**Background**

Laboratories and inspection rooms stand balances, microscopes and roughness testers on ordinary benches. The hum of nearby pumps and compressors, from 50 Hz up, blurs their readings. These users need a passive bench-top vibration isolation table. The instrument stands on it unfastened, near the middle.

**Goals**

- Carry instruments of 3 to 12 kg with bases up to 300 x 240 mm.
- Pass no more than a quarter of vertical bench vibration at 50 Hz, at any load in that range.
- Settle within 1 second after a knock or a stage movement.
- Level by hand with the instrument in place, with no more than 1 N m, on benches that slope 15 mm per metre in both directions at once.
- Let the user replace worn or damaged supports with common hand tools.
- Factory cost of 90 dollars or less, tooling included.

**Constraints**

- 1,000 tables a year.
- No compressed air or power.
- Bench space of 400 x 320 mm. The top is no more than 90 mm above the bench at any setting.
- 10 kg or less, so that one person can place it.
- A plain, unbroken top, flat within 0.1 mm, that withstands daily wiping with isopropanol.
- The empty table must not tip when someone leans on a corner with 100 N.
- Room air at 5 to 40 °C.
- The maker has a general workshop for machining, sheet metal, welding, painting and assembly. It buys from plastics and rubber moulders, foundries, stone and glass works, foam converters, spring makers and fastener stockists.

The designer's answer:

**What the hum and the light instrument demand**

Twelve kilograms is 118 N; I rate the table at 130 N. Isolation is hardest with the lightest instrument, because less mass on the same springs bounces faster. The 3 kg case therefore sets the springs and the table's own mass, and the 130 N case sets the load on them.

A foot must also survive rougher cases. While a corner is being levelled, one diagonal may carry everything. Someone may turn a foot hard against its stop, which I take as 2 N m, or pick up the upturned table by one foot.

**Foam for springs**

Steel coils could give the right frequency, but with about 1% damping a 12 Hz bounce takes 3 / (0.01 x 2π x 12) = 4 s to die to a twentieth. Solid rubber of 2 MPa modulus, in a pad the size I use, puts the 3 kg case at 41 Hz, which amplifies 50 Hz.

High-damping polyurethane foam does both jobs. I choose a grade with 0.33 MPa modulus, a loss factor of 0.3 and a lasting load limit of 0.055 MPa. A pad 38 mm across and 12 mm thick has 0.33 x 1,134 / 12 = 31 N/mm.

**A slab heavy enough to help**

The top must be heavy, flat and easy to wipe. A steel plate of equal mass would be 10 mm thick, about a sixth as stiff in bending, and would need a coating against rust. Polished granite needs none.

At 360 x 280 x 30 mm the stone weighs about 8.0 kg. With the feet, and some allowance for denser stone, I take the table as 8.5 kg nominal. With 3 kg on top, the bounce is √(125,000 / 11.5) / 2π = 16.6 Hz. About 0.13 of a 50 Hz vibration then passes. A 20 mm slab raises the bounce to 19 Hz and leaves little room for the foam to stiffen under vibration. A 40 mm slab weighs 10.7 kg and breaks the mass limit.

**Four feet, not three**

Three feet never rock. But at the brief's 12 kg each pad would carry 67 N, or 0.059 MPa, which is over the foam's limit. With the third foot midway along one long side, about 30 N on an unsupported corner would also tip the empty table.

Four feet stand 37 mm in from the edges. A corner load must then reach 83 x 103 / 37 = 230 N before the table tips. Each pad carries (83 + 130) / 4 = 53 N at the rating, or 0.047 MPa, and sinks 1.7 mm. The price is that four feet must be levelled to share the load.

**Levelling with the fingers**

A plain M10 stud under each corner has few pieces, but it leaves a bare thread showing. The same axial play also tilts it nearly three times as far as an M28 thread.

I use two nested pieces instead. A fixed foot body carries a hollow M28 x 1.5 boss, and a pad holder 46 mm across turns on it. Each turn lifts the corner 1.5 mm. The worst bench slope needs 0.015 x (286 + 206) = 7.4 mm, so I give 10 mm. Four full turns remain engaged at the top. The lead angle is 1 degree, so the thread locks itself without a nut.

The holder's rim stops on the body's flange at the bottom of the travel and on two lugs in its skirt at the top. The skirt covers the thread throughout.

If the pad turned with the holder, it would scrub on the bench. A nylon seat between them stays still with the pad while the holder turns on a narrow ring, 16.5 mm in mean diameter. At friction 0.3 and 107 N, with one diagonal carrying all, the thread takes 0.53 N m and the ring 0.26 N m, so 0.8 N m in all.

**Holding plastic feet to stone**

Stone takes no useful thread, and through-bolts would break the top. A stainless insert is bonded into a blind hole at each foot, with 9 mm of stone above it. An M5 screw at 3 N m pulls about 3 / (0.2 x 0.005) = 3,000 N, which would make plastic creep. The insert therefore has a collar 2.45 mm high that passes through the 2.5 mm flange. The washer nips the flange by 0.05 mm and then seats on the collar, so the lasting preload closes through steel.

The nip fades as the plastic creeps, so it cannot be trusted against levelling torque. Two pegs on a 38 mm circle take that: 2 N m puts 53 N on each. The lugs at that torque, and a foot that lifts the whole table, are still to be worked out.

A 4 mm hex key reaches the screw through the seat, the holder and the hollow boss. With its pad peeled off, a foot comes away whole.

**Processes at 4,000 of each foot piece**

The cost aim decides this. I estimate about 4 dollars to turn a body or holder from bar and about 1 dollar to mould it, tools included; both still need pricing. Body and holder are ABS, with walls mostly 2 to 3 mm thick, 1 degree of draft on most of them, and threads formed by unscrewing steel. The seat is PA6, because its snap legs must bend and its ring must slide. Windows over the lugs and under the barbs let straight steel form these undercuts.

The slab is sawn plate, sized and drilled wet with diamond tools, then ground and polished. The insert is turned from bar. The pad is die-cut from adhesive-backed sheet. The M5 x 12 screws, the 20 x 1.2 mm washers and the epoxy are bought.

**Building it upside down**

1. Lay the clean slab face down. Press the inserts into epoxy until their collars touch the stone, then cure and pull-test them.
2. Set a body over each insert with its pegs in their holes. Add the washer and screw.
3. Screw each holder on to its lower stop; its rim snaps past the lugs.
4. Snap in the seats and press on the pads.
5. Turn the table over on a flat plate. Check height, rocking and even sinking under load.

**Check against the brief**

- **Load and base size:** met for a centred instrument, at 0.047 MPa against the foam's 0.055 with the four feet levelled to share 130 N; off-centre loads stay open. The flat top, 356 x 276 mm, takes a 300 x 240 mm base.
- **A quarter at 50 Hz:** to be tested. The calculation gives 0.13 at 3 kg and less above. The foam may stiffen about 1.7 times under vibration before the target is lost.
- **Settling in 1 s:** to be tested. Vertical bounce at full load should take 3 / (0.15 x 2π x 12) = 0.3 s; rocking is not worked out.
- **Levelling:** travel met, 10 mm against 7.4 mm. Torque to be tested, since 0.8 N m rests on assumed friction.
- **Service:** met, with fingers and a hex key.
- **No air or power:** met.
- **Size:** met, at 360 x 280 mm against 400 x 320, and 69 to 79 mm high against 90.
- **Mass:** met, at 8.5 kg nominal and up to 9.0 kg with dense stone, against 10 kg.
- **Top:** met. It is unbroken polished stone, ground flat to 0.05 mm against 0.1, and isopropanol does not attack granite.
- **Leaning on a corner:** met if tipping means overturning, 230 N against 100 N, though at 100 N the opposite foot already lifts off the bench by 2 to 3 mm; the buyer must say whether that counts as tipping.
- **5 to 40 °C:** to be tested for the foam's stiffness and damping.
- **Cost:** not costed. Every piece, the tools and the assembly must be priced against 90 dollars before release. Moulded feet, die-cut pads and stock fasteners serve it.
- **Volume:** 1,000 a year suits these processes.

Some weak spots remain. The pads have little reserve: at 130 N, an instrument 28 mm off centre across the width brings the nearest two to the foam's limit. Wider, thicker pads or a foam with a higher limit must mend this. Vibration near 12 to 17 Hz is amplified, up to about 3.5 times; I have yet to ask the buyer if the benches carry any. Pads take a set in time and should be renewed as a set of four. Solvents must be kept off the ABS and the foam. Wiping can drip on them, so both need a trial with isopropanol, and the slab a drip groove if they suffer.

design.py (build123d, millimetres) builds the pieces and their assembly, and ends with product, the parts list, where each made piece names the folder of its shop programs. Its other words: bodies: what moves as one, the first standing still; joins: how the copies of a body hold; joints: a tree, each at 0 in the pose drawn; stops: copies that meet at the end of a range; order: each copy with the way it comes from, and how far; show: about six seconds of the product at work; carries: the load of its use; yearly: how many are made in a year; spec: the ratings, loads, sizes and flows of such a product.

FILE: design.py
"""Granite vibration isolation table: a stone slab on four levelling feet with damping pads."""
from math import radians, tan

from build123d import *


SLAB_L, SLAB_W, SLAB_T = 360, 280, 30
TOP_CHAMFER = 2
EDGE_CHAMFER = 1  # upright and lower edges
FOOT_H = 39
FOOT_INSET = 37  # from each edge to a foot's axis
CORNERS = [(-1, -1), (1, -1), (1, 1), (-1, 1)]
FEET = [(i * (SLAB_L / 2 - FOOT_INSET), j * (SLAB_W / 2 - FOOT_INSET)) for i, j in CORNERS]
SOCKET_D, SOCKET_DEPTH = 12.2, 21  # blind holes for the inserts and their epoxy
PEG_HOLE_D, PEG_HOLE_DEPTH, PEG_MOUTH_D = 6, 5, 7.5

INSERT_D, INSERT_L, INSERT_CHAMFER = 11.8, 20, 0.5  # the shank in the stone
GROOVE_D, GROOVE_W, GROOVES = 10, 2, (8, 13, 18)  # keys for the epoxy
TAP_DRILL, DRILL_DEPTH, TAP_DEPTH, MOUTH_D = 4.2, 18.5, 16, 5.6
SCREW_D, SCREW_PITCH, SCREW_L = 5, 0.8, 12  # ISO 4762 M5, tightened to 3 N m
HEAD_D, HEAD_H, KEY_AF, KEY_DEPTH = 8.5, 5, 4, 2.75
WASHER_D, WASHER_BORE, WASHER_T = 20, 5.3, 1.2  # penny washer M5

WALL, DRAFT, EDGE_R, ROOT_R = 2.5, 1, 0.8, 0.5  # of the mouldings
SHUT_OFF = 3  # degrees; the lean of a window's sides, where the mould's halves shut on each other
BODY_D, BODY_H = 55, 16
FLANGE_T, COLLAR_HOLE, GLUE_RELIEF_D = WALL, 15, 16.5  # thickness +0.1/0 under the washer
NIP = 0.05  # the washer squeezes the flange so far, then seats on the insert's collar
COLLAR_D, COLLAR_H = 14.5, FLANGE_T - NIP
PEGS, PEG_CIRCLE, PEG_D, PEG_H = 2, 38, 5.5, 3  # key the body to the stone against the levelling torque
PEG_CORE_D, PEG_CORE_DEPTH = 2.5, 4
THREAD_D, THREAD_PITCH, LEAD_IN = 28, 1.5, 1  # ISO metric fine 7H/8g; its lead angle of 1 degree locks it
BOSS_L, BOSS_BORE = 18.5, 22
TRAVEL = 10  # of the levelling, from stop to stop; four full turns stay engaged
RIM_D, RIM_T = 49, 1.5  # the holder's rim, which runs between the body's flange and its lugs
CATCH, LAND, RAMP = 0.6, 0.3, 0.8  # of lugs and barbs: overlap, straight tip, width of the lead-in
LUG_ARC, LUG_DEPTH = 30, FLANGE_T + RIM_T + TRAVEL
WINDOW_W, WINDOW_FLARE = 2.5, 0.3  # over each lug, for the steel that forms it

PAD_D, PAD_T = 38, 12  # at its free height; it sinks 0.7 under the slab and 1.7 with the payload
LIP_D, LIP_BORE, LIP_H = 42, 39, 1.5  # the seat's ring, which centres the pad
SEAT_T, THRUST_D, THRUST_BORE, THRUST_H = WALL, 19, 14, 0.5  # the holder turns on this narrow ring
STEM_D, STEM_BORE, STEM_PLAY, KEY_HOLE = 10, 7.6, 0.3, 5.5  # a hex key reaches the screw through the stem
LEG_W, SLIT_W, BARB_H, BARB_WINDOW = 3.5, 1.2, 1.5, 1.4  # widths at the root of the legs
HOLDER_D = 46
HOLDER_H = FOOT_H - FLANGE_T - PAD_T  # its rim stops on the flange at the lowest setting
RECESS_D, RECESS_H = 43, SEAT_T + THRUST_H  # takes the seat
BUSH_D, BUSH_BORE, BUSH_L = 14, STEM_D + STEM_PLAY, 6
BARB_Z = RECESS_H + BUSH_L + STEM_PLAY
HUB_D, HUB_H = 33.5, 24
RIBS, RIB_T, RIB_H = 6, 1.2, 4  # low, so that the rim can spring past the lugs

PAYLOAD = 130  # newtons; the table is for instruments of 25 N up to this, shared evenly by the feet
HAND_TORQUE = 2  # newton metres, a holder turned hard against a stop
ON_BASE = (Align.CENTER, Align.CENTER, Align.MIN)
LUG_PLANES = [Plane.XZ.rotated((0, 0, side - LUG_ARC / 2)) for side in (90, 270)]


def at_feet(z, flipped=False):
    return [Location((x, y, z), (180 if flipped else 0, 0, 0)) for x, y in FEET]


def circles_at(builder, z):
    """The round edges at one height, from the axis outward."""
    return builder.edges().filter_by(GeomType.CIRCLE).filter_by_position(Axis.Z, z - 0.01, z + 0.01).sort_by(SortBy.RADIUS)


def make_slab():
    """Polished granite, its top ground flat to 0.05 and every edge eased; its underside is z = 0."""
    with BuildPart() as slab:
        Box(SLAB_L, SLAB_W, SLAB_T, align=ON_BASE)
        chamfer(slab.edges().group_by(Axis.Z)[-1], TOP_CHAMFER)
        chamfer(slab.edges().group_by(Axis.Z)[0], EDGE_CHAMFER)
        with BuildSketch() as plan:
            Rectangle(SLAB_L, SLAB_W)
            chamfer(plan.vertices(), EDGE_CHAMFER)
        extrude(amount=SLAB_T, mode=Mode.INTERSECT)
        with Locations(*FEET):
            Cylinder(SOCKET_D / 2, SOCKET_DEPTH, align=ON_BASE, mode=Mode.SUBTRACT)
        with Locations(*at_feet(0, flipped=True)), PolarLocations(PEG_CIRCLE / 2, PEGS):
            CounterSinkHole(PEG_HOLE_D / 2, PEG_MOUTH_D / 2, PEG_HOLE_DEPTH, 90)
    return slab.part


def make_insert():
    """Grooved blind nut. Its collar lies on the stone while the epoxy cures, and takes the screw's clamp; the mouth is z = 0."""
    with BuildPart() as insert:
        with BuildSketch():
            Circle(COLLAR_D / 2)
        extrude(amount=-COLLAR_H)
        with BuildSketch(Plane.XY.offset(-COLLAR_H)):
            Circle(INSERT_D / 2)
        extrude(amount=-INSERT_L)
        chamfer(circles_at(insert, 0) + circles_at(insert, -COLLAR_H - INSERT_L), INSERT_CHAMFER)
        with BuildSketch(Plane.XZ):
            with Locations(*[(INSERT_D / 2, -z) for z in GROOVES]):
                Rectangle(INSERT_D - GROOVE_D, GROOVE_W)
        revolve(axis=Axis.Z, mode=Mode.SUBTRACT)
        Hole(TAP_DRILL / 2, DRILL_DEPTH)
        CounterSinkHole(SCREW_D / 2, MOUTH_D / 2, TAP_DEPTH, 90)
    return insert.part


def lug_windows():
    """The room from the top of each lug up through the flange."""
    outer = BODY_D / 2 - WALL + WINDOW_FLARE
    inner, lean = outer - WINDOW_W, LUG_DEPTH * tan(radians(SHUT_OFF))
    with BuildPart() as windows:
        with BuildSketch(LUG_PLANES[0]):
            Polygon((inner, -LUG_DEPTH), (outer, -LUG_DEPTH), (outer + WINDOW_FLARE, 0), (inner - lean, 0), align=None)
        revolve(axis=Axis.Z, revolution_arc=LUG_ARC)
        ends = windows.faces().filter_by(GeomType.PLANE).filter_by(Axis.Z, reverse=True)
        draft(ends, Plane.XY.offset(-LUG_DEPTH), -SHUT_OFF)
        mirror(about=Plane.XZ)
    return windows.part


def make_foot_body():
    """Pegged flange with a hollow threaded boss, and a skirt whose two lugs end the travel; the face on the stone is z = 0."""
    under_flange = Plane.XY.offset(-FLANGE_T)
    tip, root = RIM_D / 2 - CATCH, (BODY_D - WALL) / 2
    with BuildPart() as body:
        with BuildSketch():
            Circle(BODY_D / 2)
        extrude(amount=-BODY_H, taper=DRAFT)
        with BuildSketch(under_flange):
            Circle(BODY_D / 2 - WALL)
        extrude(amount=-BODY_H, taper=-DRAFT, mode=Mode.SUBTRACT)
        with BuildSketch(under_flange):
            Circle(THREAD_D / 2)
        extrude(amount=-BOSS_L)
        with BuildSketch(under_flange):
            Circle(BOSS_BORE / 2)
        extrude(amount=-BOSS_L, taper=-DRAFT / 2, mode=Mode.SUBTRACT)
        fillet(circles_at(body, -BODY_H), EDGE_R)
        fillet(circles_at(body, -FLANGE_T), ROOT_R)
        chamfer(circles_at(body, -FLANGE_T - BOSS_L)[-1], LEAD_IN)
        with BuildSketch():
            with PolarLocations(PEG_CIRCLE / 2, PEGS):
                Circle(PEG_D / 2)
        extrude(amount=PEG_H, taper=DRAFT)
        fillet(circles_at(body, 0)[:PEGS] + circles_at(body, PEG_H), ROOT_R)
        with Locations((0, 0, PEG_H)), PolarLocations(PEG_CIRCLE / 2, PEGS):
            Hole(PEG_CORE_D / 2, PEG_CORE_DEPTH)
        CounterSinkHole(COLLAR_HOLE / 2, GLUE_RELIEF_D / 2, counter_sink_angle=90)
        with BuildSketch(*LUG_PLANES):
            Polygon((tip + RAMP, -BODY_H), (root, -BODY_H), (root, -LUG_DEPTH), (tip, -LUG_DEPTH), (tip, -LUG_DEPTH - LAND), align=None)
        revolve(axis=Axis.Z, revolution_arc=LUG_ARC)
        add(lug_windows(), mode=Mode.SUBTRACT)
    return body.part


def make_pad_holder():
    """Ribbed cup with a threaded hub and a bush for the seat, turned by hand to level; its lower edge is z = 0."""
    floor_z = RECESS_H + WALL
    floor = Plane.XY.offset(floor_z)
    with BuildPart() as holder:
        with BuildSketch():
            Circle(HOLDER_D / 2)
        extrude(amount=HOLDER_H, taper=-DRAFT)
        with BuildSketch(Plane.XY.offset(HOLDER_H)):
            Circle(RIM_D / 2)
        extrude(amount=-RIM_T)
        with BuildSketch(floor):
            Circle(HOLDER_D / 2 - WALL)
        extrude(amount=HOLDER_H, taper=-DRAFT, mode=Mode.SUBTRACT)
        with BuildSketch(floor):
            Circle(HUB_D / 2)
        extrude(amount=HUB_H - floor_z, taper=DRAFT)
        with BuildSketch(floor):
            Circle(THREAD_D / 2)
        extrude(amount=HUB_H, mode=Mode.SUBTRACT)
        with BuildSketch(floor):
            Circle(BUSH_D / 2)
        extrude(amount=BUSH_L - WALL, taper=DRAFT)
        fillet(circles_at(holder, 0) + circles_at(holder, floor_z), EDGE_R)
        chamfer(circles_at(holder, HUB_H)[0], LEAD_IN)
        with BuildSketch(floor):
            with PolarLocations((HOLDER_D + HUB_D - 2 * WALL) / 4, RIBS):
                Rectangle((HOLDER_D - HUB_D) / 2, RIB_T)
        extrude(amount=RIB_H, taper=DRAFT)
        fillet(holder.edges(Select.NEW), ROOT_R)
        Cylinder(RECESS_D / 2, RECESS_H, align=ON_BASE, mode=Mode.SUBTRACT)
        Hole(BUSH_BORE / 2)
        fillet(circles_at(holder, RECESS_H), ROOT_R)
    return holder.part


def barb_windows():
    """The room from the underside of each barb down through the seat."""
    with BuildPart() as windows:
        Box(STEM_D + 2 * BARB_WINDOW, LEG_W, BARB_Z, align=ON_BASE)
        draft(windows.faces().filter_by(Axis.Z, reverse=True), Plane.XY.offset(SEAT_T), SHUT_OFF)
        Hole(STEM_D / 2)
    return windows.part


def make_pad_seat():
    """Nylon swivel plate: it stands still with the pad while the holder turns. The face on the pad is z = 0."""
    top = Plane.XY.offset(SEAT_T)
    tip = BUSH_BORE / 2 + CATCH
    with BuildPart() as seat:
        with BuildSketch(top):
            Circle(LIP_D / 2)
        extrude(amount=-SEAT_T - LIP_H, taper=DRAFT)
        with BuildSketch():
            Circle(LIP_BORE / 2)
        extrude(amount=-LIP_H, taper=-DRAFT, mode=Mode.SUBTRACT)
        with BuildSketch(top):
            Circle(STEM_D / 2)
        extrude(amount=BARB_Z - SEAT_T)
        with BuildSketch(top):
            Circle(THRUST_D / 2)
            Circle(THRUST_BORE / 2, mode=Mode.SUBTRACT)
        extrude(amount=THRUST_H, taper=45)
        with BuildPart():  # two barbs, which snap over the holder's bush
            with BuildSketch(Plane.XZ):
                with Locations((0, BARB_Z)):
                    Polygon((0, 0), (tip, 0), (tip, LAND), (tip - RAMP, BARB_H), (0, BARB_H), align=None)
            revolve(axis=Axis.Z)
            Box(LIP_D, LEG_W, BARB_Z + BARB_H, align=ON_BASE, mode=Mode.INTERSECT)
        with BuildSketch(top):
            Circle(STEM_BORE / 2)
        extrude(amount=BARB_Z, taper=-DRAFT, mode=Mode.SUBTRACT)
        fillet(circles_at(seat, 0) + circles_at(seat, SEAT_T)[:2], ROOT_R)
        with BuildSketch(top):
            with GridLocations(0, LEG_W + SLIT_W, 1, 2):
                Rectangle(2 * tip, SLIT_W)
        extrude(amount=BARB_Z, taper=-SHUT_OFF, mode=Mode.SUBTRACT)
        Hole(KEY_HOLE / 2)
        add(barb_windows(), mode=Mode.SUBTRACT)
    return seat.part


def make_pad():
    """High-damping foamed polyurethane, spring and damper in one: it isolates from 24 Hz up under 25 N, from 17 Hz under 130 N."""
    with BuildPart() as pad:
        Cylinder(PAD_D / 2, PAD_T, align=ON_BASE)
    return pad.part


def make_screw():
    with BuildPart() as screw:
        Cylinder(HEAD_D / 2, HEAD_H, align=ON_BASE)
        with BuildSketch():
            Circle(SCREW_D / 2)
        extrude(amount=-SCREW_L)
        with BuildSketch(Plane.XY.offset(HEAD_H)):
            RegularPolygon(KEY_AF / 2, 6, major_radius=False)
        extrude(amount=-KEY_DEPTH, mode=Mode.SUBTRACT)
    return screw.part


def make_washer():
    with BuildPart() as washer:
        Cylinder(WASHER_D / 2, WASHER_T, align=ON_BASE)
        Hole(WASHER_BORE / 2)
    return washer.part


if __name__ == "__main__":
    insert, body, holder = make_insert(), make_foot_body(), make_pad_holder()
    seat, pad, screw, washer = make_pad_seat(), make_pad(), make_screw(), make_washer()
    assembly = Compound(children=[
        Location((0, 0, FOOT_H)) * make_slab(),  # Slab-1
        *[place * insert for place in at_feet(FOOT_H - COLLAR_H, flipped=True)],  # Insert
        *[place * body for place in at_feet(FOOT_H)],  # Foot body
        *[place * washer for place in at_feet(FOOT_H - COLLAR_H, flipped=True)],  # Washer
        *[place * screw for place in at_feet(FOOT_H - COLLAR_H - WASHER_T, flipped=True)],  # Screw
        *[place * holder for place in at_feet(PAD_T)],  # Pad holder
        *[place * seat for place in at_feet(PAD_T)],  # Pad seat
        *[place * pad for place in at_feet(0)],  # Pad
    ])

INSERT_THREAD = {"male": False, "d": SCREW_D, "pitch": SCREW_PITCH, "from": [0, 0, 0], "to": [0, 0, -TAP_DEPTH]}
BOSS_THREAD = {"male": True, "d": THREAD_D, "pitch": THREAD_PITCH,
               "from": [0, 0, -FLANGE_T - BOSS_L], "to": [0, 0, -FLANGE_T - LEAD_IN]}
HUB_THREAD = {"male": False, "d": THREAD_D, "pitch": THREAD_PITCH, "from": [0, 0, HUB_H], "to": [0, 0, RECESS_H + WALL + EDGE_R]}
NUMBERS = range(1, len(FEET) + 1)
DOWN = [0, 0, -1]
RAISED = 360 * TRAVEL / THREAD_PITCH  # degrees

product = {
    "name": "Granite pad-type vibration isolation table",
    "yearly": 1000,
    "pieces": {
        "Slab": {"folder": "slab", "material": "granite", "finish": "white granite"},
        "Insert": {"folder": "insert", "material": "stainless steel 303", "finish": "stainless steel", "threads": [INSERT_THREAD]},
        "Foot body": {"folder": "foot_body", "material": "ABS", "finish": "#18233a plastic", "threads": [BOSS_THREAD]},
        "Pad holder": {"folder": "pad_holder", "material": "ABS", "finish": "#18233a plastic", "threads": [HUB_THREAD]},
        "Pad seat": {"folder": "pad_seat", "material": "PA6", "finish": "#18233a plastic"},
        # microcellular polyurethane elastomer for 0.055 MPa of lasting load, modulus 0.33 MPa, loss factor 0.3
        "Pad": {"folder": "pad", "material": "foam", "finish": "#54a3ab foam"},
        "Screw": {"bought": f"ISO4762 M{SCREW_D}x{SCREW_L}", "finish": "zinc steel"},
        "Washer": {"bought": "large or penny washer M5, 20 x 1.2, zinc steel",
                   "material": "mild steel", "finish": "zinc steel", "grams": 2.75},
    },
    "bodies": {"table": ["Slab-1"], **{f"foot {n}": [f"Pad holder-{n}"] for n in NUMBERS},
               **{f"pad {n}": [f"Pad seat-{n}", f"Pad-{n}"] for n in NUMBERS}},
    "joins": [*[[f"Insert-{n}", "Slab-1", "glue"] for n in NUMBERS],  # structural epoxy
              *[[f"Pad-{n}", f"Pad seat-{n}", "glue"] for n in NUMBERS],  # acrylic adhesive film
              *[[f"Pad holder-{n}", f"Foot body-{n}", "snap"] for n in NUMBERS],
              *[[f"Pad seat-{n}", f"Pad holder-{n}", "snap"] for n in NUMBERS]],
    "joints": [*[{"name": f"level {n}", "type": "screw", "on": "table", "moves": f"foot {n}", "at": [x, y, PAD_T], "axis": DOWN,
                  "pitch": THREAD_PITCH, "range": [0, RAISED]} for n, (x, y) in zip(NUMBERS, FEET)],
               *[{"name": f"swivel {n}", "type": "hinge", "on": f"foot {n}", "moves": f"pad {n}",
                  "at": [x, y, PAD_T + RECESS_H], "axis": DOWN} for n, (x, y) in zip(NUMBERS, FEET)]],
    "stops": [{"joint": f"level {n}", "at": end, "between": [f"Pad holder-{n}", f"Foot body-{n}"]}
              for n in NUMBERS for end in (0, RAISED)],
    "order": [  # built with the slab face down; screws and holders are turned in
        {"put": ["Slab-1"]},
        *[{"put": [f"{piece}-{n}" for n in NUMBERS], "from": DOWN, "travel": 45} for piece in ("Insert", "Foot body", "Washer", "Screw")],
        *[{"put": [f"{piece}-{n}" for n in NUMBERS], "from": DOWN, "travel": 30} for piece in ("Pad holder", "Pad seat", "Pad")],
    ],
    "show": [
        {"move": {f"{joint} {n}": way * turn for joint, way in (("level", 1), ("swivel", -1)) for n in NUMBERS}, "seconds": 3}
        for turn in (RAISED, 0)
    ],
    "carries": [{"on": ["Slab-1"], "newtons": PAYLOAD}],
    "spec": {
        "size": [SLAB_L, SLAB_W, FOOT_H + SLAB_T], "range_c": [5, 40], "watts": 0,
        "grams": 8500,  # nominal; 8200 to 9000 with the density of the stone
        "mates": [["Slab-1", "plain instrument face", [0, 0, FOOT_H + SLAB_T], [0, 0, 1]],
                  *[[f"Pad-{n}", "plain bench face", [x, y, 0], DOWN] for n, (x, y) in zip(NUMBERS, FEET)]],
        "vacuum": [], "wetted": [], "meets": [],
        "loads": [{"on": "Slab-1", "newtons": PAYLOAD, "way": DOWN, "at": [0, 0, FOOT_H + SLAB_T]},
                  {"joint": "level 1", "newton_metres": HAND_TORQUE}],
    },
}
